I'd like to add a twin-piston pneumatic cylinder to our catalogue, size 20 x 40: two 20 mm bores and 40 mm of stroke. It's for small machine builders and automation labs who push a tool or a part up to a fixture and draw it back, and who don't want to buy and align a separate guide. They should be able to bolt it on, connect one 6 mm tube for each direction and run it. Plan for 3,000 a year.

It runs on filtered air at 1 to 10 bar, and we proof-test at 15. At 6 bar I want 339 N at the tool on the way out. It has to carry 1 kg at up to 0.55 m/s, reach 1 m/s with nothing attached, and stop at both ends without outside dampers. Fully out, the tool face may have 0.15 mm of play each way at most. Keep it within 200 mm long when extended, 100 mm wide with its fittings, 30 mm high and 750 g. The customer's flat plate has three holes in a row, 20 mm apart, with 9 mm centring sleeves; some fix with M6 screws from the plate's side, others with M4 cap screws from ours. Tools come with two M6 screws 20 mm apart and the same sleeves. The air ports are M5. Customers add their own 8-type slot switches, and some will want to take up to 10 mm off the return stroke later.

We're a turning and milling shop. We can pay for simple dies and moulds, but for nothing with sliding cores, and one person assembles each unit at a bench with hand tools and a small press.

---

## What the air and the stops ask

Two 20 mm pistons have 628 mm². That gives 377 N at 6 bar and 628 N at 10 bar. I allow a tenth for friction, which leaves 339 N at 6 bar.

The moving parts come to about 0.31 kg. With the 1 kg payload, each stop takes ½ × 1.31 × 0.55² = 0.2 J, while air still pushes. Bare, at 1 m/s, it is 0.16 J.

## Two bores and a row of screws in 30 mm of height

| Choice | Taken | Turned down, and why |
|---|---|---|
| Bores | Side by side | One above the other: two 20 mm bores alone need 40 mm of height |
| Housing | One aluminium body | Two separate cylinders: four ports, and axes to align |
| Ends | Parts held by retaining rings | Screwed end plates: a row of small screws to fit by hand at each end |
| Guide | Bronze bushes | Ball bushes: a usual 10 mm one is 19 mm across, which blocks the air's way past it |
| End stops | Elastic rings | Air cushions: more seals and a needle valve at each end |

The rods are 46 mm apart. The web between the bores holds the mounting holes and four switch slots. At 46 mm, about 2.7 mm of metal remains between a slot and the bore's 20.6 mm end seat; at 40 mm it would be 0.3 mm.

The body is 72 x 24 x 116 mm. Steel would weigh nearly three times its 280 g or so and break the mass limit alone.

The top is the mounting face. The yoke that ties the rods stays 1.5 mm below its plane and reaches 2 mm beyond the underside, so the unit is 26 mm high. Each mounting hole has a sleeve recess and M6 thread above, and a counterbore for an M4 head below.

## Keeping the extended tool steady

Each rod runs in two 10 mm long bushes with an 8 mm spacer, so they span 28 mm. The tool face is 87.2 mm ahead of the outer bush when extended. With 0.03 mm of running play it moves 0.03 × (0.5 + 87.2/28) = 0.11 mm each way. A single 10 mm bush by itself would allow 0.28 mm and leave the rest to the pistons' nylon wear rings.

The bushes sit in a cartridge, because an extruded bore can't narrow at one end. The cartridge is pressed on two lands, so it adds no play of its own.

The rods are 10 mm. An 8 mm rod would bend 2.4 times as far and leave no shoulder behind an M8 stud. A 12 mm rod in a 16 mm bush would leave 0.5 mm of cartridge wall beside the air flats. The chosen rod leaves 75% of the piston area for the return: 283 N at 6 bar before friction.

## One tube for both pistons

Both M5 ports are on the right side, 23 mm from the ends. One on each side would make the unit 99.6 mm wide; this way it is 85.8 mm. They lie 7 mm below the rod axes, where the wall is 5.4 mm thick at the port's centre. At mid-height it would be 2.7 mm, less than the fitting's 3.5 mm thread.

At each port station a 4.2 mm hole, drilled from the left, crosses the web and joins the bores. A pressed plug closes its outer end. Front air runs round a groove in each cartridge, then along two flats to the chamber. Rear air passes round the magnet holder.

No seal may be squeezed across a sharp hole. The bore therefore steps from a 21 mm mouth to a 20.6 mm seat and then to 20 mm, with a 30° cone at each step. The air holes open in the seats. Over the 40 mm stroke, the piston seal and wear ring stay between 42.7 and 89.3 mm from the front, inside the 20 mm bore. A hard return stop carries the wear ring's edge about 0.5 mm past the bore's end; the rest of it still guides.

## Stopping 0.2 J

A polyurethane ring in each piston stops the outward stroke, and one in each rear cover stops the return. Each stands 2 mm proud. I estimate 1100 N/mm per ring, still to be tested. At 10 bar, 0.2 J plus 628 N over 0.8 mm is 0.7 J, which two rings take at 0.8 mm. By this estimate, metal doesn't meet.

Each ring then carries about 880 N. If a cartridge's press fit gave way, its retaining ring would take this. The 1 mm lip of the body outside that ring would see 880 / (π × 22 × 1) = 13 MPa in shear.

## Tying the rods together

The yoke is 12 mm thick: 0.5 mm above the nut, 8 mm of nut, 2 mm of web and a 1.5 mm rod seat. At 7 N m an M8 x 1 nut clamps with about 4.4 kN. The rod's narrow shoulder then presses on the web with about 270 MPa, close to the yield of 6061-T6 aluminium, so the yoke is steel. Its rod seats have play, so that the bushes set the pitch.

## What each piece is made from

| Piece | Material | Process and what it asks |
|---|---|---|
| Body | Aluminium 6063-T6 | Extruded with slots and 19 mm cored bores, then machined, honed and hard anodised; the section stays constant |
| Yoke | Steel 11SMnPb30 | Milled from flat bar, both rod seats in one set-up; zinc-plated |
| Piston rods | Stainless 303 | Turned and ground; thread reliefs |
| Slotted nuts | Steel 11SMnPb30 | Turned; notches milled in opposite pairs; zinc-plated |
| Cartridges | Aluminium 6061-T6 | Turned, press lands and bush seat in one clamping; flats milled |
| Pistons, magnet holders, covers, spacers | Aluminium 6061-T6 | Turned |
| Seal retainers | Brass C260 | Stamped flat in one stroke |
| Cushion rings | TPU | Injection-moulded; no sliding core |
| Passage plugs | Stainless 303 | Turned in one clamping |

I buy the bushes, seals, O-rings, wear rings, ring magnets, retaining rings and push-in fittings.

## Putting it together from both ends

1. Press in the plugs, then the cartridges with their bushes, spacers and O-rings. Size the bushes with a mandrel and measure each rod's play in them; it may be 0.04 mm at most.
2. Build each piston on its rod. The magnet holder is the nut, at 3 N m with thread locker.
3. Push the greased rods in from the rear. Add rod seals, retainers and front retaining rings.
4. Fit the yoke. A pin spanner holds each rod by its magnet holder, through the open rear, while its slotted nut is tightened.
5. Close the rear with covers and retaining rings, then screw in the fittings.

For new piston and rod seals, the same steps run backwards; with both rear retaining rings out, the rods push the covers out. Undoing a slotted nut also tries to loosen the magnet holder that holds its rod, so this is to be tested. There is no wiring on the unit. Switch leads run along the slots, and both tubes leave on the right. Each unit is packed with instructions that ask the machine's builder for a guard at the gap behind the yoke, a soft-start valve and, where the tool could drop, a lock.

## Against the brief

| Target | Verdict |
|---|---|
| 20 mm bores, 40 mm stroke | Met; the cushions' give adds up to 0.8 mm at a hard stop |
| 339 N out at 6 bar | To be tested; it rests on 10% friction and has no margin |
| 1 to 10 bar, 15 bar proof | To be tested; at 1 bar there are only 63 N out before friction |
| 1 kg at 0.55 m/s, stops at both ends | To be tested; 0.8 mm of the cushions' 2 mm by estimate |
| 1 m/s bare | To be tested with the throttles fully open; air passes the plain fitting's 2.5 mm orifice at about 128 m/s |
| Play 0.15 mm each way | Met at 0.11 mm with 0.03 mm in the bushes; 0.041 mm would use it all, so each rod's play in its bushes is measured during assembly |
| 200 x 100 x 30 mm | Met with plain fittings: 195 x 85.8 x 26 mm. Width and height must be checked with the throttles |
| 750 g | To be weighed with the throttles; by estimate 685 g without them |
| Plate, tool and M5 ports | Met: three M6 holes for the plate and two for the tool, all 20 mm apart with 9 mm recesses; 4.5 mm holes pass the M4 screws, and both ports are M5 |
| One 6 mm tube each way | Tubes met, ready to run not: with 1 kg on the tool face, the machine must throttle the air to keep to 0.55 m/s. Throttles that slow the outgoing air must replace the plain fittings, preset for 1 kg at 10 bar; they have 28 mm of width and, fully open, must still allow 1 m/s bare. Vented chambers can't brake the first stroke, so the machine must refill them through a soft-start valve |
| 8-type switches | Fit and sensing to be tested; the slots are 5.5 mm wide at the mouth, 6.5 mm inside and 5 mm deep |
| 10 mm off the return | Adjustment met, stopping at 0.55 m/s not, with an added M6 screw: 16.5 mm of thread leaves 6.5 mm engaged after 10 mm of adjustment. The speed that the bare screw can stop has to be worked out |
| Simple tooling, bench assembly | Met: one extrusion die, one flat stamping die and one mould without sliding cores; a small press makes the press fits, and hand tools do the rest |
| 3,000 a year | Processes suit it; not costed, which must be done before release |

You have yet to tell me whether the catalogue may leave the guard, the lock and the soft-start valve to the machine's builder. These weak spots remain:

- The gap behind the yoke closes to 27 mm, or to 25 mm if the cushions give their full 2 mm, which leaves room for a finger. Rods 17 mm shorter would make the unit 178 mm long, but the gap would close to 10 mm and could crush one. A hand, or a finger at an added stop screw, can still be crushed, so the machine must guard the gap.
- There is no brake. Vented, only friction holds the tool. Where it could drop, the machine must have a lock that springs shut when the air is vented.
- An added stop screw meets the yoke metal to metal, so the return must then run slowly. For 0.55 m/s it needs an elastic cap, to be worked out for 0.2 J and the return's 471 N at 10 bar.
- The underside can't serve as a mounting face, since yoke and fittings stand beyond it.
- Two plain-bearing rods resist little twist about the stroke. I need to know from you what torque the tools bring, to check rods and bushes for it.

Open points, which the model below doesn't have yet:

- Needed before release: the throttles.
- Can follow: the stop screw's cap, since the screw itself is added later.

design.py (build123d, millimetres) builds the pieces and their assembly, and ends with product, the parts list, where each made piece names the folder of its shop programs. Its other words: bodies: what moves as one, the first standing still; joins: how the copies of a body hold; joints: a tree, each at 0 in the pose drawn; flexible: thin and springy; stops: copies that meet at the end of a range; order: each copy with the way it comes from, and how far; show: about six seconds of the product at work; stands: false if it is held, hung or bolted down; mounted: what a wall, door or bench holds; part_of: the larger machine; yearly: how many are made in a year; spec: the ratings, loads, sizes and flows of such a product; drives: what moves each axis; tools: tool points with their payload; tolerances: datums, sizes and fits that matter, by piece.

FILE: design.py
"""Twin-piston pneumatic cylinder, 2 x 20 mm bore, 40 mm stroke, plain bearings, fully extended.

Each piece has its rod axis along z, with +z toward the yoke and z = 0 on its front face, unless its function says otherwise.
"""
import math

from build123d import *


# Ratings
BORE = 20
STROKE = 40
ROD_PITCH = 46
RATED_BAR, TOP_BAR, PROOF_BAR = 6, 10, 15
TOP_SPEED = 1000  # mm/s, with a bare yoke
PAYLOAD_KG = 1  # at 550 mm/s at most, which brings the 0.2 J that the cushions take
EFFICIENCY = 0.9  # seals and bushes take the rest

# Edges and fits
EDGE = 0.3  # broken edges and lead-ins
SEAL_LEAD, ROD_LEAD = 30, 20  # degrees, cones that a seal passes
LEAD = 1 / math.tan(math.radians(SEAL_LEAD)) / 2  # such a cone's length for each mm on its diameter
RUN_PLAY = 0.03  # rod in its bushes, pilot in the piston
SLIP_PLAY = 0.07  # cover, and the cartridge's head and O-ring lands, in the body
GUIDE_PRESS = 0.03  # both lands of the cartridge in the body

# Metric threads: diameter, pitch
M4, M5, M6, M8_FINE = (4, 0.7), (5, 0.8), (6, 1), (8, 1)
M4_SINK_D, M5_SINK_D, M6_SINK_D = 4.4, 5.4, 6.6  # countersinks at their mouths

# Body section
BODY_W, BODY_H, BODY_L = 72, 24, 116
BODY_R = 1
LAND_W, LAND_H = 10, 0.3  # raised mounting lands over the bores; the middle web is as high
FLUTE_W, FLUTE_FLOOR, FLUTE_DEPTH = 9.5, 6.5, 0.4  # in the side opposite the ports
SLOT_PITCH = 18  # sensor slots for 8-type proximity switches
SLOT_MOUTH, SLOT_W, SLOT_DEPTH, SLOT_LIP = 5.5, 6.5, 5, 1.4
SLOT_R, LIP_R = 0.4, 0.2
CORED_BORE = 19  # as extruded

# Body ends, both alike, with their sizes as anodised. O-rings pass the ring groove unsqueezed, in the mouth, and
# the piston seal passes the air holes unsqueezed, in the seat; each meets its sealing face on a cone.
MOUTH_D = 21
MOUTH_DEPTH = 7
SEAT_D, SEAT_DEPTH = 20.6, 26
BORE_FROM = SEAT_DEPTH + (SEAT_D - BORE) * LEAD
CLIP_LIP, CLIP_GROOVE_D, CLIP_GROOVE_W = 1, 22, 1.1  # groove to DIN 472 for a 21 mm bore; the lip is shorter than its 1.5, for a quarter of the ring's rated load
STOP_THREAD_L, STOP_HOLE_L = 16.5, 18  # M6, for a stop screw with 10 mm of adjustment, which isn't fitted

# Mounting holes. The top is the mounting face, with recesses for 9 mm centring sleeves, and yoke and fittings stay clear of its plane.
# It is held by M6 screws from the machine, or by M4 cap screws through the body
MOUNT_FIRST, MOUNT_PITCH, MOUNT_COUNT = 30, 20, 3
CENTRING_D, CENTRING_DEPTH, CENTRING_EDGE = 9, 2.1, 0.2
COUNTERBORE_D, COUNTERBORE_DEPTH = 8, 4.6  # in the underside, for ISO 4762 M4
MOUNT_THREAD_L, MOUNT_HOLE_L = 12, 13.5  # M6, below the recess
BOLT_HOLE_D = 4.5  # ISO 273 for M4, on to the counterbore, so that the screw's head has its full seat
MOUNT_STATIONS = [MOUNT_FIRST + i * MOUNT_PITCH for i in range(MOUNT_COUNT)]

# Air ways
PORT_FROM_END, PORT_DROP = 23, 7  # M5 ports, below the rod axes
PORT_STATIONS = [PORT_FROM_END, BODY_L - PORT_FROM_END]
PORT_THREAD_L, PORT_HOLE_L = 6, 9  # the hole breaks into the near seat
PASSAGE_D = M5[0] - M5[1]  # cross passages from seat to seat
PLUG_SEAT_D, PLUG_SEAT_L, PLUG_HEAD_D = 4.5, 4, 5.2  # reamed through the fluted wall and countersunk
PLUG_PRESS, PLUG_L = 0.04, 2.1  # the anodising tightens it further; it seals metal to metal, and ends 0.2 short of the seat
PLUG_D = PLUG_SEAT_D + PLUG_PRESS
PLUG_CONE_L = (PLUG_HEAD_D - PLUG_D) / 2

# Retaining ring for a 21 mm bore, with flat lugs
CLIP_T, CLIP_ID, CLIP_OFFSET, CLIP_GAP = 1, 17.4, 0.3, 4.4
CLIP_EYE_D, CLIP_EYE_R, CLIP_EYE_ANGLE, CLIP_LUG_D = 1.3, 9.9, 22, 3

# Seal retainer
RETAINER_OD, RETAINER_ID, RETAINER_T = 20.8, 14.3, 1

# O-rings 18.5 x 1 and 5 x 1 and their grooves, 20% squeeze
ORING_CORD, ORING_GROOVE_DEPTH, ORING_GROOVE_W = 1, 0.8, 1.4
ORING_GROOVE_D = SEAT_D - 2 * ORING_GROOVE_DEPTH

# Rod
ROD_D = 10
ROD_FINISHED_D = ROD_D - RUN_PLAY
ROD_LEAD_L = EDGE / math.tan(math.radians(ROD_LEAD))  # at the yoke's shoulder; it starts inside the rod seal's free lips
RELIEF_W = 1.5  # thread reliefs
STUD_RELIEF_D, TAIL_RELIEF_D = 6.6, 4.6
STUD_TIP_D = 6.6
TAIL_TIP_D, TAIL_SETBACK = 4.6, 0.5  # the tail ends inside the magnet holder
PILOT_D, PILOT_L = 7, 7  # carries the piston
PILOT_GROOVE_FROM, PILOT_GROOVE_D = 3, PILOT_D - 2 * ORING_GROOVE_DEPTH  # its O-ring parts the two chambers

# Rod seal with wiper
ROD_SEAL_OD, ROD_SEAL_H = 17, 4.2
WIPER_BOSS_D, WIPER_BOSS_H, WIPER_LIP_D, WIPER_H = 14.1, 0.6, 11.4, 1.8
LIP_T, CUP_W = 1, 2  # on the diameter
LIP_PRESS = 0.25  # how far a free lip stands into its sealing face

# Bearing cartridge, pressed in until its head meets the step: one land in the seat, one in the bore.
# Its bushes span 28 mm, which leaves the extended tool face 0.11 mm of play each way
CARTRIDGE_L = 34
HEAD_D, SPIGOT_D = MOUTH_D - SLIP_PLAY, SEAT_D - SLIP_PLAY
FRONT_LAND_D, NOSE_LAND_D = SEAT_D + GUIDE_PRESS, BORE + GUIDE_PRESS
FRONT_LAND_TO, LAND_TAPER_L = 11.5, 1
CARTRIDGE_GROOVE_FROM = 13.5  # the O-ring goes in ahead of the land, and stops short of the air holes
RETAINER_PLAY = 0.2  # so that the retaining ring always goes in
SEAL_RECESS_L, SEAL_ENTRY_D = 4.5, 17.8
BUSH_OD, BUSH_L, BUSH_EDGE = 14, 10, 0.4  # sold s7 oversize, for an H7 seat
BUSH_SUNK = 0.5  # the outer bush stays clear of the rod seal
SPACER_OD, SPACER_L = 13.8, 8
ROD_CLEAR_D = 11
GALLERY_D, GALLERY_W = 17, 6  # air groove under the front port; two flats as deep lead on to the chamber
CARTRIDGE_AT = CLIP_LIP + CLIP_T + RETAINER_T + RETAINER_PLAY  # behind the body's front face
HEAD_SEATS_AT = MOUTH_DEPTH + SLIP_PLAY * LEAD  # where a head meets the step
CARTRIDGE_HEAD_L = HEAD_SEATS_AT - CARTRIDGE_AT
GALLERY_FROM = PORT_FROM_END - GALLERY_W / 2 - CARTRIDGE_AT
SPACER_FROM = SEAL_RECESS_L + BUSH_SUNK + BUSH_L
BUSH_SEAT_L = SPACER_FROM + SPACER_L + BUSH_L
CARTRIDGE_OUTSIDE = [(HEAD_D, -CARTRIDGE_HEAD_L), (FRONT_LAND_D, -CARTRIDGE_HEAD_L - (HEAD_D - FRONT_LAND_D) * LEAD), (FRONT_LAND_D, -FRONT_LAND_TO),
                     (SPIGOT_D, -FRONT_LAND_TO - LAND_TAPER_L), (SPIGOT_D, (SPIGOT_D - NOSE_LAND_D) * LEAD - GALLERY_FROM), (NOSE_LAND_D, -GALLERY_FROM)]

# Cushion ring, polyurethane of 92 Shore A, and its undercut recess. With the rated blow and the air's thrust it gives 0.6 mm at 6 bar and 0.8 at 10 bar
CUSHION_OD, CUSHION_ID, CUSHION_H = 17, 10.4, 4.5
BEAD_D, BEAD_H = 17.8, 0.9
NOTCH_COUNT, NOTCH_R, NOTCH_DEPTH = 4, 1, 0.8
RECESS_DEPTH, UNDERCUT_D, UNDERCUT_W = 2.5, 18, 1
CUSHION_PROUD = CUSHION_H - RECESS_DEPTH

# Piston; seal and wear ring stay in the bore over the whole stroke
PISTON_D, PISTON_L = 19.6, 11.5
SEAL_GROOVE_FROM, SEAL_GROOVE_D, SEAL_GROOVE_W = 3.5, 14, 2.5
PISTON_SEAL_W, PISTON_SEAL_WAIST, PISTON_SEAL_GRIP = 2.25, 1.4, 0.1
WEAR_GROOVE_FROM, WEAR_GROOVE_D, WEAR_GROOVE_W = 7, 17, 3.2
WEAR_RING_W, WEAR_RING_PLAY, WEAR_RING_SPLIT = 3, 0.1, 1

# Magnet and its holder, which is the piston's nut; air from the rear port gets round both
MAGNET_OD, MAGNET_ID, MAGNET_T = 19, 12, 3
HOLDER_L, HUB_D, HUB_L = 8, 11.8, 3.2  # the hub takes the clamping, not the magnet
PIN_HOLE_D, PIN_HOLE_PITCH, PIN_HOLE_DEPTH = 2, 10.5, 3  # for a pin spanner
PACK_L = PISTON_L + HOLDER_L + 2 * CUSHION_PROUD

# Rear cover
END_PLAY = 0.3  # at the step, so that the retaining ring always goes in; air and cushion both push the cover outward
COVER_AT = CARTRIDGE_AT + CARTRIDGE_L + PACK_L + STROKE
COVER_L = BODY_L - CLIP_LIP - CLIP_T - COVER_AT
COVER_HEAD_FROM = BODY_L - HEAD_SEATS_AT + END_PLAY - COVER_AT
COVER_GROOVE_FROM = 4
COVER_OUTSIDE = [(SPIGOT_D, (HEAD_D - SPIGOT_D) * LEAD - COVER_HEAD_FROM), (HEAD_D, -COVER_HEAD_FROM)]

# Yoke
YOKE_W, YOKE_T, YOKE_ABOVE, YOKE_BELOW = 70, 12, 10.5, 14
YOKE_R, YOKE_EDGE = 1.5, 0.4
YOKE_GAP = 27  # to the body, retracted; room for a finger, 25 mm, is left even if the cushions give their full 2 mm
PAD_W, PAD_H = 32, 0.3  # tool face
TOOL_PITCH = 20  # M6, with recesses for 9 mm centring sleeves
CENTRE_HOLE_D = 2.2  # through
POCKET_D, POCKET_DEPTH, POCKET_EDGE = 14.5, 8.5, 0.1
STUD_HOLE_D, ROD_SEAT_D, ROD_SEAT_DEPTH = 8.2, 10.1, 1.5  # with play, so that the bushes set the rods' pitch
EDGE_HOLE_PITCH, EDGE_HOLE_FROM_FACE = 42, 8  # in the lower edge
EDGE_THREAD_L, EDGE_HOLE_L = 4.5, 5.6  # M4

# Slotted nut M8 x 1
NUT_D, NUT_H = 13.6, 8
NUT_SINK_D = 8.6
NUT_SLOTS, NUT_SLOT_W, NUT_SLOT_ROOT_D = 4, 3, 10.8
NUT_TURNS = (-25, -10)  # as tightened, left and right

# Push-in fitting M5 for 6 mm tube, short type
TUBE_D, FITTING_ORIFICE, FITTING_THREAD_L = 6, 2.5, 3.5
FITTING_AF, FITTING_HEX_H, FITTING_D, FITTING_H = 10, 8, 9.6, 11.3
COLLAR_NECK_D, COLLAR_D, COLLAR_T, COLLAR_TOP = 7.2, 11.8, 1.5, 13.8
COLLAR_SLEEVE_L, COLLAR_BARB_D, COLLAR_BARB_L, COLLAR_TRAVEL, TUBE_STOP = 4, 8, 1, 1, 2
WASHER_D, WASHER_T, WASHER_SQUEEZE = 7.6, 0.6, 0.1

# Places along the rods, behind the body's front face, extended
AXIS_Z = YOKE_BELOW
YOKE_AT = -(YOKE_GAP + STROKE + YOKE_T)
NUT_AT = YOKE_AT + POCKET_DEPTH - NUT_H
PISTON_AT = CARTRIDGE_AT + CARTRIDGE_L + CUSHION_PROUD
HOLDER_AT = PISTON_AT + PISTON_L

# Lengths on the rod, from its front tip
STUD_L = YOKE_AT + YOKE_T - ROD_SEAT_DEPTH - NUT_AT
SHANK_TO = PISTON_AT + RECESS_DEPTH - NUT_AT
PILOT_TO = SHANK_TO + PILOT_L
ROD_L = HOLDER_AT + HOLDER_L - TAIL_SETBACK - NUT_AT

SIDES = (-1, 1)
BACK = (Align.CENTER, Align.CENTER, Align.MAX)
FORWARD = (Align.CENTER, Align.CENTER, Align.MIN)


def rims(part, *circles):
    """The round edges about z that have these (diameter, z)."""
    return [e for e in part.edges().filter_by(GeomType.CIRCLE) for d, z in circles
            if abs(2 * e.radius - d) < 1e-3 and abs(e.arc_center.Z - z) < 1e-3 and abs(e.normal().Z) > 0.99]


def half_section(*corners):
    """The sketch to revolve about z, from corners (diameter, z)."""
    with BuildSketch(Plane.XZ, mode=Mode.PRIVATE) as section:
        Polygon(*[(d / 2, z) for d, z in corners], align=None)
    return section.sketch


def groove(root_d, front, width):
    """The sketch of an outside groove."""
    return half_section((root_d, front), (2 * BORE, front), (2 * BORE, front - width), (root_d, front - width))


def cushion_recess():
    """The sketch of the undercut recess for a cushion ring, sunk from z = 0."""
    lip = UNDERCUT_W - RECESS_DEPTH
    return half_section((0, 0), (CUSHION_OD + 2 * EDGE, 0), (CUSHION_OD, -EDGE), (CUSHION_OD, lip), (UNDERCUT_D, lip), (UNDERCUT_D, -RECESS_DEPTH), (0, -RECESS_DEPTH))


def body_section(bore_d):
    """The extruded section: lands on top, four sensor slots, a flute in the left side."""
    top, shoulder = BODY_H / 2, BODY_H / 2 - LAND_H
    with BuildSketch(mode=Mode.PRIVATE) as section:
        with Locations((0, -LAND_H / 2)):
            RectangleRounded(BODY_W, BODY_H - LAND_H, BODY_R)
        with Locations((0, shoulder)):
            Rectangle(SLOT_PITCH, LAND_H, align=(Align.CENTER, Align.MIN))
            with GridLocations(ROD_PITCH, 0, 2, 1):
                Trapezoid(LAND_W + 2 * LAND_H, LAND_H, 45, align=(Align.CENTER, Align.MIN))
        with Locations((-BODY_W / 2, 0)):
            Polygon((0, -FLUTE_W / 2), (FLUTE_DEPTH, -FLUTE_FLOOR / 2), (FLUTE_DEPTH, FLUTE_FLOOR / 2), (0, FLUTE_W / 2), align=None, mode=Mode.SUBTRACT)
        with GridLocations(SLOT_PITCH, BODY_H - SLOT_LIP, 2, 2):
            Rectangle(SLOT_MOUTH, 2 * SLOT_LIP, mode=Mode.SUBTRACT)
        with GridLocations(SLOT_PITCH, BODY_H - SLOT_LIP - SLOT_DEPTH, 2, 2):
            Rectangle(SLOT_W, SLOT_DEPTH - SLOT_LIP, mode=Mode.SUBTRACT)
        in_slots = section.vertices().filter_by(lambda v: abs(abs(v.X) - SLOT_PITCH / 2) < SLOT_W)
        floors = in_slots.filter_by(lambda v: abs(v.Y) < top - SLOT_DEPTH + SLOT_R)
        fillet(floors, SLOT_R)
        fillet(section.vertices().filter_by(lambda v: abs(abs(v.X) - SLOT_PITCH / 2) < SLOT_W and abs(v.Y) > top - SLOT_LIP - LIP_R), LIP_R)
        with GridLocations(ROD_PITCH, 0, 2, 1):
            Circle(bore_d / 2, mode=Mode.SUBTRACT)
    return section.sketch


def make_body():
    ends = [Plane.XY, Plane((0, 0, -BODY_L), x_dir=(1, 0, 0), z_dir=(0, 0, -1))]
    underside, top = ([Plane((0, side * BODY_H / 2, -at), z_dir=(0, side, 0)) for at in MOUNT_STATIONS] for side in SIDES)
    ports = [Plane((BODY_W / 2, -PORT_DROP, -at), z_dir=(1, 0, 0)) for at in PORT_STATIONS]
    plugs = [Plane((FLUTE_DEPTH - BODY_W / 2, 0, -at), z_dir=(-1, 0, 0)) for at in PORT_STATIONS]
    with BuildPart() as body:
        extrude(body_section(BORE), amount=BODY_L, dir=(0, 0, -1))
        for end in ends:
            with Locations(end):
                with GridLocations(ROD_PITCH, 0, 2, 1):  # mouths with their ring grooves, seats, and a cone at each step
                    CounterSinkHole(MOUTH_D / 2, MOUTH_D / 2 + EDGE, MOUTH_DEPTH, 90)
                    with Locations((0, 0, -CLIP_LIP)):
                        Cylinder(CLIP_GROOVE_D / 2, CLIP_GROOVE_W, align=BACK, mode=Mode.SUBTRACT)
                    Hole(SEAT_D / 2, SEAT_DEPTH)
                    for depth, wide, narrow in ((MOUTH_DEPTH, MOUTH_D, SEAT_D), (SEAT_DEPTH, SEAT_D, BORE)):
                        with Locations((0, 0, -depth)):
                            Cone(narrow / 2, wide / 2, (wide - narrow) * LEAD, align=BACK, mode=Mode.SUBTRACT)
                CounterSinkHole(M6[0] / 2, M6_SINK_D / 2, STOP_THREAD_L, 90)
                Hole((M6[0] - M6[1]) / 2, STOP_HOLE_L)
        with Locations(*top):  # mounting holes
            CounterSinkHole(CENTRING_D / 2, CENTRING_D / 2 + CENTRING_EDGE, CENTRING_DEPTH, 90)
            with Locations((0, 0, -CENTRING_DEPTH)):
                CounterSinkHole(M6[0] / 2, M6_SINK_D / 2, MOUNT_THREAD_L, 90)
                Hole((M6[0] - M6[1]) / 2, MOUNT_HOLE_L)
        with Locations(*underside):
            CounterSinkHole(COUNTERBORE_D / 2, COUNTERBORE_D / 2 + CENTRING_EDGE, COUNTERBORE_DEPTH, 90)
            Hole(BOLT_HOLE_D / 2, BODY_H)
        with Locations(*ports):
            CounterSinkHole(M5[0] / 2, M5_SINK_D / 2, PORT_THREAD_L, 90)
            Hole(PASSAGE_D / 2, PORT_HOLE_L)
        with Locations(*plugs):  # cross passages
            CounterSinkHole(PLUG_SEAT_D / 2, PLUG_HEAD_D / 2, PLUG_SEAT_L, 90)
            Hole(PASSAGE_D / 2, (BODY_W + ROD_PITCH) / 2)
    return body.part


def make_yoke():
    rods = GridLocations(ROD_PITCH, 0, 2, 1).local_locations
    with BuildPart() as yoke:
        with BuildSketch():
            with Locations((0, (YOKE_ABOVE - YOKE_BELOW) / 2)):
                RectangleRounded(YOKE_W, YOKE_ABOVE + YOKE_BELOW, YOKE_R)
        extrude(amount=-YOKE_T)
        chamfer(yoke.faces().sort_by(Axis.Z)[0].edges(), YOKE_EDGE)
        chamfer(yoke.faces().sort_by(Axis.Z)[-1].edges(), YOKE_EDGE + PAD_H)
        with Locations(*[(side * (PAD_W + YOKE_W) / 2, 0) for side in SIDES]):  # the ends stand back from the tool face
            Box(YOKE_W, YOKE_W, PAD_H, align=BACK, mode=Mode.SUBTRACT)
        with Locations(*rods):
            CounterSinkHole(POCKET_D / 2, POCKET_D / 2 + POCKET_EDGE + PAD_H, POCKET_DEPTH, 90)
            Hole(STUD_HOLE_D / 2)
        with Locations(Plane((0, 0, -YOKE_T), x_dir=(1, 0, 0), z_dir=(0, 0, -1))):
            with Locations(*rods):
                CounterSinkHole(ROD_SEAT_D / 2, ROD_SEAT_D / 2 + EDGE, ROD_SEAT_DEPTH, 90)
            with GridLocations(TOOL_PITCH, 0, 2, 1):
                CounterSinkHole(M6[0] / 2, M6_SINK_D / 2, EDGE, 90)
        with GridLocations(TOOL_PITCH, 0, 2, 1):
            CounterSinkHole(CENTRING_D / 2, CENTRING_D / 2 + CENTRING_EDGE, CENTRING_DEPTH, 90)
            with Locations((0, 0, -CENTRING_DEPTH)):
                CounterSinkHole(M6[0] / 2, M6_SINK_D / 2, YOKE_T, 90)
        Hole(CENTRE_HOLE_D / 2)
        with Locations(*[Plane((side * EDGE_HOLE_PITCH / 2, -YOKE_BELOW, -EDGE_HOLE_FROM_FACE), z_dir=(0, -1, 0)) for side in SIDES]):
            CounterSinkHole(M4[0] / 2, M4_SINK_D / 2, EDGE_THREAD_L, 90)
            Hole((M4[0] - M4[1]) / 2, EDGE_HOLE_L)
    return yoke.part


def make_piston_rod():
    pilot = PILOT_D - RUN_PLAY
    with BuildPart() as rod:
        revolve(half_section((0, 0), (M8_FINE[0], 0), (M8_FINE[0], -STUD_L), (ROD_FINISHED_D - 2 * EDGE, -STUD_L), (ROD_FINISHED_D, -STUD_L - ROD_LEAD_L), (ROD_FINISHED_D, -SHANK_TO),
                             (pilot, -SHANK_TO), (pilot, -PILOT_TO), (M6[0], -PILOT_TO), (M6[0], -ROD_L), (0, -ROD_L)), axis=Axis.Z)
        chamfer(rims(rod, (M8_FINE[0], 0)), (M8_FINE[0] - STUD_TIP_D) / 2)
        chamfer(rims(rod, (M6[0], -ROD_L)), (M6[0] - TAIL_TIP_D) / 2)
        chamfer(rims(rod, (ROD_FINISHED_D, -SHANK_TO), (pilot, -PILOT_TO)), EDGE)
        revolve(groove(STUD_RELIEF_D, RELIEF_W - STUD_L, RELIEF_W), axis=Axis.Z, mode=Mode.SUBTRACT)
        revolve(groove(PILOT_GROOVE_D, -SHANK_TO - PILOT_GROOVE_FROM, ORING_GROOVE_W), axis=Axis.Z, mode=Mode.SUBTRACT)
        revolve(groove(TAIL_RELIEF_D, -PILOT_TO, RELIEF_W), axis=Axis.Z, mode=Mode.SUBTRACT)
    return rod.part


def make_slotted_nut():
    with BuildPart() as nut:
        Cylinder(NUT_D / 2, NUT_H, align=BACK)
        CounterSinkHole(M8_FINE[0] / 2, NUT_SINK_D / 2, NUT_H, 90)
        chamfer(rims(nut, (NUT_D, 0), (NUT_D, -NUT_H)), EDGE)
        with PolarLocations((NUT_SLOT_ROOT_D + NUT_D) / 2, NUT_SLOTS):
            Box(NUT_D, NUT_SLOT_W, NUT_H, align=BACK, mode=Mode.SUBTRACT)
    return nut.part


def make_bearing_cartridge():
    with BuildPart() as cartridge:
        revolve(half_section((0, 0), (HEAD_D, 0), *CARTRIDGE_OUTSIDE, (NOSE_LAND_D, 2 * EDGE * LEAD - CARTRIDGE_L), (NOSE_LAND_D - 2 * EDGE, -CARTRIDGE_L), (0, -CARTRIDGE_L)), axis=Axis.Z)
        CounterBoreHole(ROD_CLEAR_D / 2, BUSH_OD / 2, BUSH_SEAT_L)
        CounterSinkHole(ROD_SEAL_OD / 2, SEAL_ENTRY_D / 2, SEAL_RECESS_L, 2 * SEAL_LEAD)
        chamfer(rims(cartridge, (HEAD_D, 0), (BUSH_OD, -SEAL_RECESS_L), (ROD_CLEAR_D, -CARTRIDGE_L)), EDGE)
        revolve(groove(ORING_GROOVE_D, -CARTRIDGE_GROOVE_FROM, ORING_GROOVE_W), axis=Axis.Z, mode=Mode.SUBTRACT)
        revolve(groove(GALLERY_D, -GALLERY_FROM, GALLERY_W), axis=Axis.Z, mode=Mode.SUBTRACT)
        with Locations(*[(side * (GALLERY_D + BORE) / 2, 0, -GALLERY_FROM - GALLERY_W) for side in SIDES]):  # air flats
            Box(BORE, BORE, CARTRIDGE_L, align=BACK, mode=Mode.SUBTRACT)
    return cartridge.part


def make_bush_spacer():
    with BuildPart() as spacer:
        Cylinder(SPACER_OD / 2, SPACER_L, align=BACK)
        Hole(ROD_CLEAR_D / 2)  # the room round the rod holds grease
        chamfer(rims(spacer, (SPACER_OD, 0), (SPACER_OD, -SPACER_L)), EDGE)
    return spacer.part


def make_seal_retainer():
    with BuildPart() as retainer:
        with BuildSketch():
            Circle(RETAINER_OD / 2)
            Circle(RETAINER_ID / 2, mode=Mode.SUBTRACT)
        extrude(amount=-RETAINER_T)
    return retainer.part


def make_rear_cover():
    with BuildPart() as cover:
        revolve(half_section((0, 0), (SPIGOT_D, 0), *COVER_OUTSIDE, (HEAD_D, -COVER_L), (0, -COVER_L)), axis=Axis.Z)
        chamfer(rims(cover, (SPIGOT_D, 0), (HEAD_D, -COVER_L)), EDGE)
        revolve(cushion_recess(), axis=Axis.Z, mode=Mode.SUBTRACT)
        revolve(groove(ORING_GROOVE_D, -COVER_GROOVE_FROM, ORING_GROOVE_W), axis=Axis.Z, mode=Mode.SUBTRACT)
    return cover.part


def make_magnet_holder():
    with BuildPart() as holder:
        Cylinder(HUB_D / 2, HUB_L, align=BACK)
        with Locations((0, 0, -HUB_L)):
            Cylinder(MAGNET_OD / 2, HOLDER_L - HUB_L, align=BACK)
        Hole(M6[0] / 2)
        chamfer(rims(holder, (HUB_D, 0), (MAGNET_OD, -HOLDER_L)), EDGE)
        chamfer(rims(holder, (M6[0], 0), (M6[0], -HOLDER_L)), (M6_SINK_D - M6[0]) / 2)
        with Locations(Plane((0, 0, -HOLDER_L), x_dir=(1, 0, 0), z_dir=(0, 0, -1))):
            with GridLocations(PIN_HOLE_PITCH, 0, 2, 1):
                Hole(PIN_HOLE_D / 2, PIN_HOLE_DEPTH)
    return holder.part


def make_piston():
    with BuildPart() as piston:
        Cylinder(PISTON_D / 2, PISTON_L, align=BACK)
        revolve(cushion_recess(), axis=Axis.Z, mode=Mode.SUBTRACT)
        with Locations((0, 0, -RECESS_DEPTH)):  # the pilot's bore, with a lead-in for its O-ring
            CounterSinkHole(PILOT_D / 2, PILOT_D / 2 + EDGE, PISTON_L, 2 * SEAL_LEAD)
        chamfer(rims(piston, (PISTON_D, 0), (PISTON_D, -PISTON_L)), EDGE)
        revolve(groove(SEAL_GROOVE_D, -SEAL_GROOVE_FROM, SEAL_GROOVE_W), axis=Axis.Z, mode=Mode.SUBTRACT)
        revolve(groove(WEAR_GROOVE_D, -WEAR_GROOVE_FROM, WEAR_GROOVE_W), axis=Axis.Z, mode=Mode.SUBTRACT)
    return piston.part


def make_cushion_ring():
    with BuildPart() as cushion:
        revolve(half_section((CUSHION_ID, 0), (CUSHION_OD, 0), (CUSHION_OD, BEAD_H - CUSHION_H), (BEAD_D, BEAD_H - CUSHION_H), (BEAD_D, -CUSHION_H), (CUSHION_ID, -CUSHION_H)), axis=Axis.Z)
        chamfer(rims(cushion, (BEAD_D, -CUSHION_H)), EDGE)
        with PolarLocations(CUSHION_OD / 2, NOTCH_COUNT):  # air reaches the middle of the piston through these
            with Locations((0, 0, NOTCH_R - NOTCH_DEPTH)):
                Cylinder(NOTCH_R, CUSHION_OD / 2, rotation=(0, 90, 0), mode=Mode.SUBTRACT)
    return cushion.part


def make_passage_plug():
    """Pressed in until its cone seats; z = 0 is the floor of the flute, and the head ends level with the body's side."""
    with BuildPart() as plug:
        Cylinder(PLUG_HEAD_D / 2, FLUTE_DEPTH, align=FORWARD)
        Cone(PLUG_D / 2, PLUG_HEAD_D / 2, PLUG_CONE_L, align=BACK)
        Cylinder(PLUG_D / 2, PLUG_L, align=BACK)
        chamfer(rims(plug, (PLUG_D, -PLUG_L)), EDGE)
    return plug.part


# Bought parts

def make_retaining_ring():
    """As sprung into its groove, with the gap at -y."""
    with BuildPart() as ring:
        with BuildSketch():
            Circle(CLIP_GROOVE_D / 2)
            with Locations((0, -CLIP_OFFSET)):
                Circle(CLIP_ID / 2, mode=Mode.SUBTRACT)
            with PolarLocations(CLIP_EYE_R, 2, -90 - CLIP_EYE_ANGLE, 2 * CLIP_EYE_ANGLE, endpoint=True):
                Circle(CLIP_LUG_D / 2)
                Circle(CLIP_EYE_D / 2, mode=Mode.SUBTRACT)
            Circle(CLIP_GROOVE_D / 2, mode=Mode.INTERSECT)
            Rectangle(CLIP_GAP, CLIP_GROOVE_D, align=(Align.CENTER, Align.MAX), mode=Mode.SUBTRACT)
        extrude(amount=-CLIP_T)
    return ring.part


def stretched_ring(root_d):
    """An O-ring as it lies stretched on its groove's root; the middle plane is z = 0."""
    with BuildPart() as ring:
        Torus((root_d + ORING_CORD) / 2, ORING_CORD / 2)
    return ring.part


def make_o_ring():
    return stretched_ring(ORING_GROOVE_D)


def make_pilot_o_ring():
    return stretched_ring(PILOT_GROOVE_D)


def make_rod_seal():
    """Heel on z = 0, wiper in front of it, the two lips open toward the pressure."""
    inner, outer, middle = ROD_D - 2 * LIP_PRESS, ROD_SEAL_OD + 2 * LIP_PRESS, (ROD_D + ROD_SEAL_OD) / 2
    lips, cup = 0.8 * ROD_SEAL_H, 0.45 * ROD_SEAL_H
    with BuildPart() as seal:
        revolve(half_section((ROD_CLEAR_D, 0), (inner, WIPER_H), (WIPER_LIP_D, WIPER_H), (WIPER_LIP_D + 2 * WIPER_BOSS_H, WIPER_BOSS_H), (WIPER_BOSS_D, WIPER_BOSS_H), (WIPER_BOSS_D, 0),
                             (ROD_SEAL_OD, 0), (ROD_SEAL_OD, -cup), (outer, -lips), (ROD_SEAL_OD - LIP_T, -ROD_SEAL_H), (middle + CUP_W / 2, -ROD_SEAL_H), (middle, -cup),
                             (middle - CUP_W / 2, -ROD_SEAL_H), (ROD_D + LIP_T, -ROD_SEAL_H), (inner, -lips), (ROD_CLEAR_D, -cup)), axis=Axis.Z)
    return seal.part


def make_piston_seal():
    """Two oval beads joined by a waist, as stretched into its groove; the middle plane is z = 0."""
    inner, outer = SEAL_GROOVE_D / 2 - PISTON_SEAL_GRIP, BORE / 2 + LIP_PRESS
    bead = PISTON_SEAL_WAIST
    with BuildPart() as seal:
        with BuildSketch(Plane.XZ):
            with Locations((inner + bead / 2, 0), (outer - bead / 2, 0)):
                Ellipse(bead / 2, PISTON_SEAL_W / 2)
            with Locations(((inner + outer) / 2, 0)):
                Rectangle(outer - inner - bead, PISTON_SEAL_WAIST)
        revolve(axis=Axis.Z)
    return seal.part


def make_wear_ring():
    with BuildPart() as ring:
        with BuildSketch():
            Circle((BORE - WEAR_RING_PLAY) / 2)
            Circle(WEAR_GROOVE_D / 2, mode=Mode.SUBTRACT)
            Rectangle(WEAR_RING_SPLIT, BORE, align=(Align.CENTER, Align.MIN), mode=Mode.SUBTRACT)
        extrude(amount=-WEAR_RING_W)
    return ring.part


def make_ring_magnet():
    with BuildPart() as magnet:
        Cylinder(MAGNET_OD / 2, MAGNET_T, align=BACK)
        Hole(MAGNET_ID / 2)
        chamfer(magnet.edges().filter_by(GeomType.CIRCLE), EDGE)
    return magnet.part


def make_bush():
    """Stands on z = 0."""
    with BuildPart() as bush:
        Cylinder(BUSH_OD / 2, BUSH_L, align=FORWARD)
        Hole(ROD_D / 2)
        chamfer(bush.edges().filter_by(GeomType.CIRCLE), BUSH_EDGE)
    return bush.part


def make_fitting_body():
    """Seats on z = 0, thread toward -z."""
    corners = FITTING_AF / math.cos(math.radians(30))
    with BuildPart() as fitting:
        with BuildSketch():
            RegularPolygon(FITTING_AF / 2, 6, major_radius=False)
        extrude(amount=FITTING_HEX_H)
        for end, way in ((0, 1), (FITTING_HEX_H, -1)):  # the hexagon's corners are turned off at both ends
            revolve(half_section((FITTING_AF, end), (corners + 2 * EDGE, end), (corners + 2 * EDGE, end + way * 2 * EDGE)), axis=Axis.Z, mode=Mode.SUBTRACT)
        Cylinder(FITTING_D / 2, FITTING_H, align=FORWARD)
        fillet(rims(fitting, (FITTING_D, FITTING_H)), 2 * EDGE)
        Cylinder(WASHER_D / 2, WASHER_T - WASHER_SQUEEZE, align=FORWARD, mode=Mode.SUBTRACT)
        with Locations((0, 0, WASHER_T)):
            Cylinder(M5[0] / 2, FITTING_THREAD_L + WASHER_T, align=BACK)
        chamfer(rims(fitting, (M5[0], -FITTING_THREAD_L)), M5[1] / 2)
        with Locations((0, 0, FITTING_H)):
            CounterBoreHole(FITTING_ORIFICE / 2, TUBE_D / 2, FITTING_H - TUBE_STOP)
            Hole(COLLAR_NECK_D / 2, COLLAR_SLEEVE_L)
        with Locations((0, 0, FITTING_H - COLLAR_SLEEVE_L + COLLAR_BARB_L)):
            Cylinder(COLLAR_BARB_D / 2, COLLAR_BARB_L + COLLAR_TRAVEL, align=BACK, mode=Mode.SUBTRACT)
    return fitting.part


def make_fitting_collar():
    """In the coordinates of the fitting's body."""
    with BuildPart() as collar:
        with Locations((0, 0, COLLAR_TOP)):
            Cylinder(COLLAR_D / 2, COLLAR_T, align=BACK)
            fillet(collar.edges().filter_by(GeomType.CIRCLE), EDGE)
            Cylinder(COLLAR_NECK_D / 2, COLLAR_TOP - FITTING_H + COLLAR_SLEEVE_L, align=BACK)
        with Locations((0, 0, FITTING_H - COLLAR_SLEEVE_L)):
            Cylinder(COLLAR_BARB_D / 2, COLLAR_BARB_L, align=FORWARD)
        with Locations((0, 0, COLLAR_TOP)):
            CounterSinkHole(TUBE_D / 2, TUBE_D / 2 + 2 * EDGE, COLLAR_TOP, 90)
    return collar.part


def make_fitting_washer():
    """Free, in the coordinates of the fitting's body."""
    with BuildPart() as washer:
        with Locations((0, 0, -WASHER_SQUEEZE)):
            Cylinder(WASHER_D / 2, WASHER_T, align=FORWARD)
        Hole(M5[0] / 2)
    return washer.part


def along(at, x=0):
    """A place on a line of the rods' height, at mm behind the body's front face."""
    return Pos(x, at, AXIS_Z) * Rot(90, 0, 0)


def in_bores(at):
    """The same place in the left and in the right bore."""
    return [along(at, side * ROD_PITCH / 2) for side in SIDES]


def both(piece, first=1):
    return [f"{piece}-{first}", f"{piece}-{first + 1}"]


def thread(size, start, end, male=False):
    return {"male": male, "d": size[0], "pitch": size[1], "from": start, "to": end}


def band(d, behind, size):
    """The tolerance of a turned diameter, at mm behind its piece's front face."""
    return {"at": [0, d / 2, -behind], "size": size}


def cartridge_steps(n):
    return {"group": f"cartridge {n}", "steps": [
        {"put": [f"Bearing cartridge-{n}"]},
        {"put": [f"Bush-{n + 2}"], "from": FRONT, "travel": 40},
        {"put": [f"Bush spacer-{n}"], "from": FRONT, "travel": 30},
        {"put": [f"Bush-{n}"], "from": FRONT, "travel": 20},
        {"put": [f"O-ring-{n}"], "from": REAR, "travel": 25}]}


def piston_steps(n):
    return [{"group": f"piston {n}", "steps": [
        {"put": [f"Piston-{n}"]},
        {"put": [f"Cushion ring-{n}"], "from": FRONT, "travel": 8},
        {"put": [f"Piston seal-{n}"], "from": FRONT, "travel": 12},
        {"put": [f"Wear ring-{n}"], "from": REAR, "travel": 8}]},
        {"group": f"holder {n}", "steps": [
            {"put": [f"Magnet holder-{n}"]},
            {"put": [f"Ring magnet-{n}"], "from": FRONT, "travel": 8}]},
        {"group": f"rod {n}", "steps": [
            {"put": [f"Piston rod-{n}"]},
            {"put": [f"Pilot O-ring-{n}"], "from": REAR, "travel": 18},
            {"put": [f"@piston {n}"], "from": REAR, "travel": 25},
            {"put": [f"@holder {n}"], "from": REAR, "travel": 12}]}]


def cover_steps(n):
    return {"group": f"cover {n}", "steps": [
        {"put": [f"Rear cover-{n}"]},
        {"put": [f"O-ring-{n + 2}"], "from": FRONT, "travel": 10},
        {"put": [f"Cushion ring-{n + 2}"], "from": FRONT, "travel": 8}]}


FRONT, REAR, LEFT, RIGHT = [0, -1, 0], [0, 1, 0], [-1, 0, 0], [1, 0, 0]
PISTON_AREA = 2 * math.pi / 4 * BORE ** 2
FORCE_OUT, FORCE_TOP = (round(PISTON_AREA * bar / 10) for bar in (RATED_BAR, TOP_BAR))  # 377 N and 628 N
PULL_TOP = round(FORCE_TOP * (1 - (ROD_D / BORE) ** 2))  # 471 N
FITTING = "push-in pneumatic fitting M5, 6 mm tube, straight, short type, 10 bar"
PORTS = [Pos(BODY_W / 2, at, AXIS_Z - PORT_DROP) * Rot(0, 90, 0) * Rot(0, 0, turn) for at, turn in zip(PORT_STATIONS, (0, 30))]
TOOL_POINT = [0, YOKE_AT, AXIS_Z]

if __name__ == "__main__":
    ring, o_ring, bush, cushion = make_retaining_ring(), make_o_ring(), make_bush(), make_cushion_ring()
    assembly = Compound(children=[
        along(0) * make_body(),  # Body-1
        *[Pos(FLUTE_DEPTH - BODY_W / 2, at, AXIS_Z) * Rot(0, -90, 0) * make_passage_plug() for at in PORT_STATIONS],  # Passage plug
        *[place * make_bearing_cartridge() for place in in_bores(CARTRIDGE_AT)],  # Bearing cartridge
        *[place * bush for place in in_bores(CARTRIDGE_AT + SPACER_FROM) + in_bores(CARTRIDGE_AT + BUSH_SEAT_L)],  # Bush
        *[place * make_bush_spacer() for place in in_bores(CARTRIDGE_AT + SPACER_FROM)],  # Bush spacer
        *[place * make_rod_seal() for place in in_bores(CARTRIDGE_AT - RETAINER_PLAY)],  # Rod seal
        *[place * make_seal_retainer() for place in in_bores(CLIP_LIP + CLIP_T)],  # Seal retainer
        *[place * make_rear_cover() for place in in_bores(COVER_AT)],  # Rear cover
        *[place * o_ring for place in in_bores(CARTRIDGE_AT + CARTRIDGE_GROOVE_FROM + ORING_GROOVE_W / 2) + in_bores(COVER_AT + COVER_GROOVE_FROM + ORING_GROOVE_W / 2)],  # O-ring
        *[place * ring for place in in_bores(CLIP_LIP) + in_bores(COVER_AT + COVER_L)],  # Retaining ring
        *[place * make_fitting_body() for place in PORTS],  # Fitting body
        *[place * make_fitting_collar() for place in PORTS],  # Fitting collar
        *[place * make_fitting_washer() for place in PORTS],  # Fitting washer
        along(YOKE_AT) * make_yoke(),  # Yoke-1
        *[place * make_piston_rod() for place in in_bores(NUT_AT)],  # Piston rod
        *[place * Rot(0, 0, turn) * make_slotted_nut() for place, turn in zip(in_bores(NUT_AT), NUT_TURNS)],  # Slotted nut
        *[place * make_magnet_holder() for place in in_bores(HOLDER_AT)],  # Magnet holder
        *[place * make_ring_magnet() for place in in_bores(HOLDER_AT + HUB_L - MAGNET_T)],  # Ring magnet
        *[place * make_piston() for place in in_bores(PISTON_AT)],  # Piston
        *[place * make_pilot_o_ring() for place in in_bores(PISTON_AT + RECESS_DEPTH + PILOT_GROOVE_FROM + ORING_GROOVE_W / 2)],  # Pilot O-ring
        *[place * make_piston_seal() for place in in_bores(PISTON_AT + SEAL_GROOVE_FROM + SEAL_GROOVE_W / 2)],  # Piston seal
        *[place * make_wear_ring() for place in in_bores(PISTON_AT + WEAR_GROOVE_FROM + (WEAR_GROOVE_W - WEAR_RING_W) / 2)],  # Wear ring
        *[place * cushion for place in in_bores(PISTON_AT - CUSHION_PROUD) + in_bores(COVER_AT - CUSHION_PROUD)],  # Cushion ring
    ])

product = {
    "name": "Twin-piston pneumatic cylinder 20 x 40",
    "yearly": 3000,
    "pieces": {
        "Body": {"folder": "body", "material": "aluminium 6063-T6", "finish": "anodised aluminium"},
        "Yoke": {"folder": "yoke", "material": "free-cutting steel 11SMnPb30", "finish": "zinc steel"},
        "Piston rod": {"folder": "piston_rod", "material": "stainless steel 303", "finish": "polished stainless steel",
                       "threads": [thread(M8_FINE, [0, 0, 0], [0, 0, RELIEF_W - STUD_L], True), thread(M6, [0, 0, -ROD_L], [0, 0, -PILOT_TO - RELIEF_W], True)]},
        "Slotted nut": {"folder": "slotted_nut", "material": "free-cutting steel 11SMnPb30", "finish": "zinc steel", "threads": [thread(M8_FINE, [0, 0, 0], [0, 0, -NUT_H])]},
        "Bearing cartridge": {"folder": "bearing_cartridge", "material": "aluminium 6061-T6", "finish": "aluminium"},
        "Bush spacer": {"folder": "bush_spacer", "material": "aluminium 6061-T6", "finish": "aluminium"},
        "Seal retainer": {"folder": "seal_retainer", "material": "brass C260", "finish": "brass"},
        "Rear cover": {"folder": "rear_cover", "material": "aluminium 6061-T6", "finish": "aluminium"},
        "Magnet holder": {"folder": "magnet_holder", "material": "aluminium 6061-T6", "finish": "aluminium", "threads": [thread(M6, [0, 0, 0], [0, 0, -HOLDER_L])]},
        "Piston": {"folder": "piston", "material": "aluminium 6061-T6", "finish": "aluminium"},
        "Cushion ring": {"folder": "cushion_ring", "material": "TPU", "finish": "#d8c890 plastic"},
        "Passage plug": {"folder": "passage_plug", "material": "stainless steel 303", "finish": "stainless steel"},
        "Retaining ring": {"bought": "bore circlip 21 x 1, flat lugs, groove 22 x 1.1", "material": "spring steel", "finish": "blackened spring steel", "grams": 1, "flexible": True},
        "O-ring": {"bought": "ORING 18.5x1", "material": "rubber NBR", "finish": "black rubber"},
        "Pilot O-ring": {"bought": "ORING 5x1", "material": "rubber NBR", "finish": "black rubber"},
        "Rod seal": {"bought": "pneumatic rod seal with wiper 10 x 17 x 4.2, NBR, 16 bar", "material": "rubber NBR", "finish": "#2c2840 rubber", "grams": 0.7},
        "Piston seal": {"bought": "pneumatic piston seal 20 x 14 x 2.25, double-acting, NBR, 16 bar", "material": "rubber NBR", "finish": "black rubber", "grams": 0.4},
        "Wear ring": {"bought": "split piston guide ring 20 x 17 x 3, PA6", "material": "PA6", "finish": "white plastic", "grams": 0.3, "flexible": True},
        "Ring magnet": {"bought": "ring magnet 19 x 12 x 3, magnetised along, bonded neodymium", "material": "bonded neodymium", "finish": "dark grey plastic", "grams": 3},
        "Bush": {"bought": "sintered bronze bush 10 x 14 x 10", "material": "sintered bronze SINT-A50, oil-soaked", "finish": "bronze", "grams": 5},
        "Fitting body": {"bought": FITTING, "material": "brass", "finish": "nickel", "grams": 4.5, "threads": [thread(M5, [0, 0, 0], [0, 0, -FITTING_THREAD_L], True)]},
        "Fitting collar": {"bought": FITTING, "material": "pom", "finish": "#3f8cf0 plastic", "grams": 0.3},
        "Fitting washer": {"bought": FITTING, "material": "rubber NBR", "finish": "black rubber", "grams": 0.02},
    },
    "bodies": {
        "housing": ["Body-1"],
        "slide": ["Yoke-1", *both("Piston rod"), *both("Slotted nut"), *both("Magnet holder"), *both("Ring magnet"), *both("Piston"),
                  *both("Piston seal"), *both("Wear ring"), *both("Cushion ring"), *both("Pilot O-ring")],
    },
    "joins": [
        *[[plug, "Body-1", "press"] for plug in both("Passage plug")],
        *[[cartridge, "Body-1", "press"] for cartridge in both("Bearing cartridge")],
        *[[f"Magnet holder-{n}", f"Piston rod-{n}", "glue"] for n in (1, 2)],  # clamps the piston on the rod's shoulder, with 3 N m and thread locker
        *[[f"Slotted nut-{n}", f"Piston rod-{n}", "glue"] for n in (1, 2)],  # tightened with 7 N m on a thread locker that tools can undo
        *[[f"Bush-{n + k}", f"Bearing cartridge-{n}", "press"] for n in (1, 2) for k in (0, 2)],
        *[[f"Cushion ring-{n}", f"Piston-{n}", "snap"] for n in (1, 2)],
        *[[f"Cushion ring-{n + 2}", f"Rear cover-{n}", "snap"] for n in (1, 2)],
    ],
    "joints": [{"name": "stroke", "type": "slide", "on": "housing", "moves": "slide", "at": [0, 0, AXIS_Z], "axis": FRONT, "range": [-STROKE, 0]}],
    "stops": [*[{"joint": "stroke", "at": 0, "between": [f"Cushion ring-{n}", f"Bearing cartridge-{n}"]} for n in (1, 2)],
              *[{"joint": "stroke", "at": -STROKE, "between": [f"Magnet holder-{n}", f"Cushion ring-{n + 2}"]} for n in (1, 2)]],
    # Supply: filtered air, 1 to 10 bar, from a 5/2 valve of the machine, whose emergency stop vents it. The rear fitting
    # feeds both rear chambers and the front fitting both front ones. There is no electric part: the slots are for the user's switches.
    # The gap behind the yoke closes to 27 mm, which spares a finger but not a hand, so the machine has to guard it.
    # Both pistons drive, and the forces are those of the outward stroke; the return gives 283 N and 471 N
    "drives": [{"joint": "stroke", "by": ["Body-1", "Piston-1"], "rated": FORCE_OUT, "peak": FORCE_TOP, "speed": TOP_SPEED, "brake": False}],
    "tools": [{"on": "Yoke-1", "at": TOOL_POINT, "payload_kg": PAYLOAD_KG}],
    # Seals go in greased, and the bushes are sized with a mandrel once their cartridge is in the body. The rod seals go on after the rods are through.
    # A pin spanner holds each rod by its magnet holder, through the open rear, while its nut is tightened with the rods retracted and the yoke held in a fixture
    "order": [
        {"put": ["Body-1"]},
        {"put": both("Passage plug"), "from": LEFT, "travel": 10},
        cartridge_steps(1), {"put": ["@cartridge 1"], "from": FRONT, "travel": 45},
        cartridge_steps(2), {"put": ["@cartridge 2"], "from": FRONT, "travel": 45},
        *piston_steps(1), {"put": ["@rod 1"], "from": REAR, "travel": 202},
        *piston_steps(2), {"put": ["@rod 2"], "from": REAR, "travel": 202},
        {"put": both("Rod seal"), "from": FRONT, "travel": 92},
        {"put": both("Seal retainer"), "from": FRONT, "travel": 87},
        {"put": both("Retaining ring"), "from": FRONT, "travel": 87},
        {"put": ["Yoke-1"], "from": FRONT, "travel": 20},
        {"put": both("Slotted nut"), "from": FRONT, "travel": 12},
        cover_steps(1), {"put": ["@cover 1"], "from": REAR, "travel": 25},
        cover_steps(2), {"put": ["@cover 2"], "from": REAR, "travel": 25},
        {"put": both("Retaining ring", 3), "from": REAR, "travel": 10},
        *[{"put": [f"Fitting body-{n}", f"Fitting collar-{n}", f"Fitting washer-{n}"], "from": RIGHT, "travel": 12} for n in (1, 2)],
    ],
    "show": [{"move": {"stroke": -STROKE}, "seconds": 1.5}, {"move": {"stroke": 0}, "seconds": 1.5},
             {"move": {"stroke": -STROKE}, "seconds": 1.5}, {"move": {"stroke": 0}, "seconds": 1.5}],
    "stands": False,
    "mounted": ["Body-1"],
    "part_of": "handling machine",
    # The cartridge's two press lands, and the roots of the seal grooves
    "tolerances": {
        "Bearing cartridge": {"features": [band(FRONT_LAND_D, (CARTRIDGE_HEAD_L + FRONT_LAND_TO) / 2, "h7"), band(NOSE_LAND_D, (GALLERY_FROM + GALLERY_W + CARTRIDGE_L) / 2, "h7"),
                                           band(ORING_GROOVE_D, CARTRIDGE_GROOVE_FROM + ORING_GROOVE_W / 2, "js8")]},
        "Rear cover": {"features": [band(ORING_GROOVE_D, COVER_GROOVE_FROM + ORING_GROOVE_W / 2, "js8")]},
        "Piston rod": {"features": [band(PILOT_GROOVE_D, SHANK_TO + PILOT_GROOVE_FROM + ORING_GROOVE_W / 2, "js8")]},
        "Piston": {"features": [band(SEAL_GROOVE_D, SEAL_GROOVE_FROM + SEAL_GROOVE_W / 2, "js9")]},
    },
    "spec": {
        "grams": 685,
        "size": [BODY_W + COLLAR_TOP, BODY_L - YOKE_AT, YOKE_BELOW + BODY_H / 2],
        "mates": [["Body-1", "M5"], ["Body-1", "M6"], ["Yoke-1", "M6"]],
        "work": [{"drive": "stroke", "by": "fluid", "out": "stroke", "travel": STROKE, "newtons": round(EFFICIENCY * FORCE_OUT), "rated": FORCE_OUT}],
        "loads": [{"in": "Body-1", "bar": PROOF_BAR}, {"on": "Yoke-1", "newtons": FORCE_TOP, "way": REAR, "at": TOOL_POINT},
                  {"on": "Yoke-1", "newtons": PULL_TOP, "way": FRONT, "at": TOOL_POINT},
                  {"on": "Yoke-1", "newtons": 10 * PAYLOAD_KG, "way": [0, 0, -1], "at": TOOL_POINT}],
        # Each way ends blind, in a chamber of the far bore; the air leaves by the fitting that it came in by
        "flows": [{"of": "air", "bar": RATED_BAR, "in": [BODY_W / 2 + FITTING_H, at, AXIS_Z - PORT_DROP], "out": out}
                  for at, out in zip(PORT_STATIONS, ([-(ROD_PITCH + GALLERY_D + 1) / 2, PISTON_AT - CUSHION_PROUD / 2, AXIS_Z], [-ROD_PITCH / 2, COVER_AT - STROKE / 2, AXIS_Z]))],
    },
}
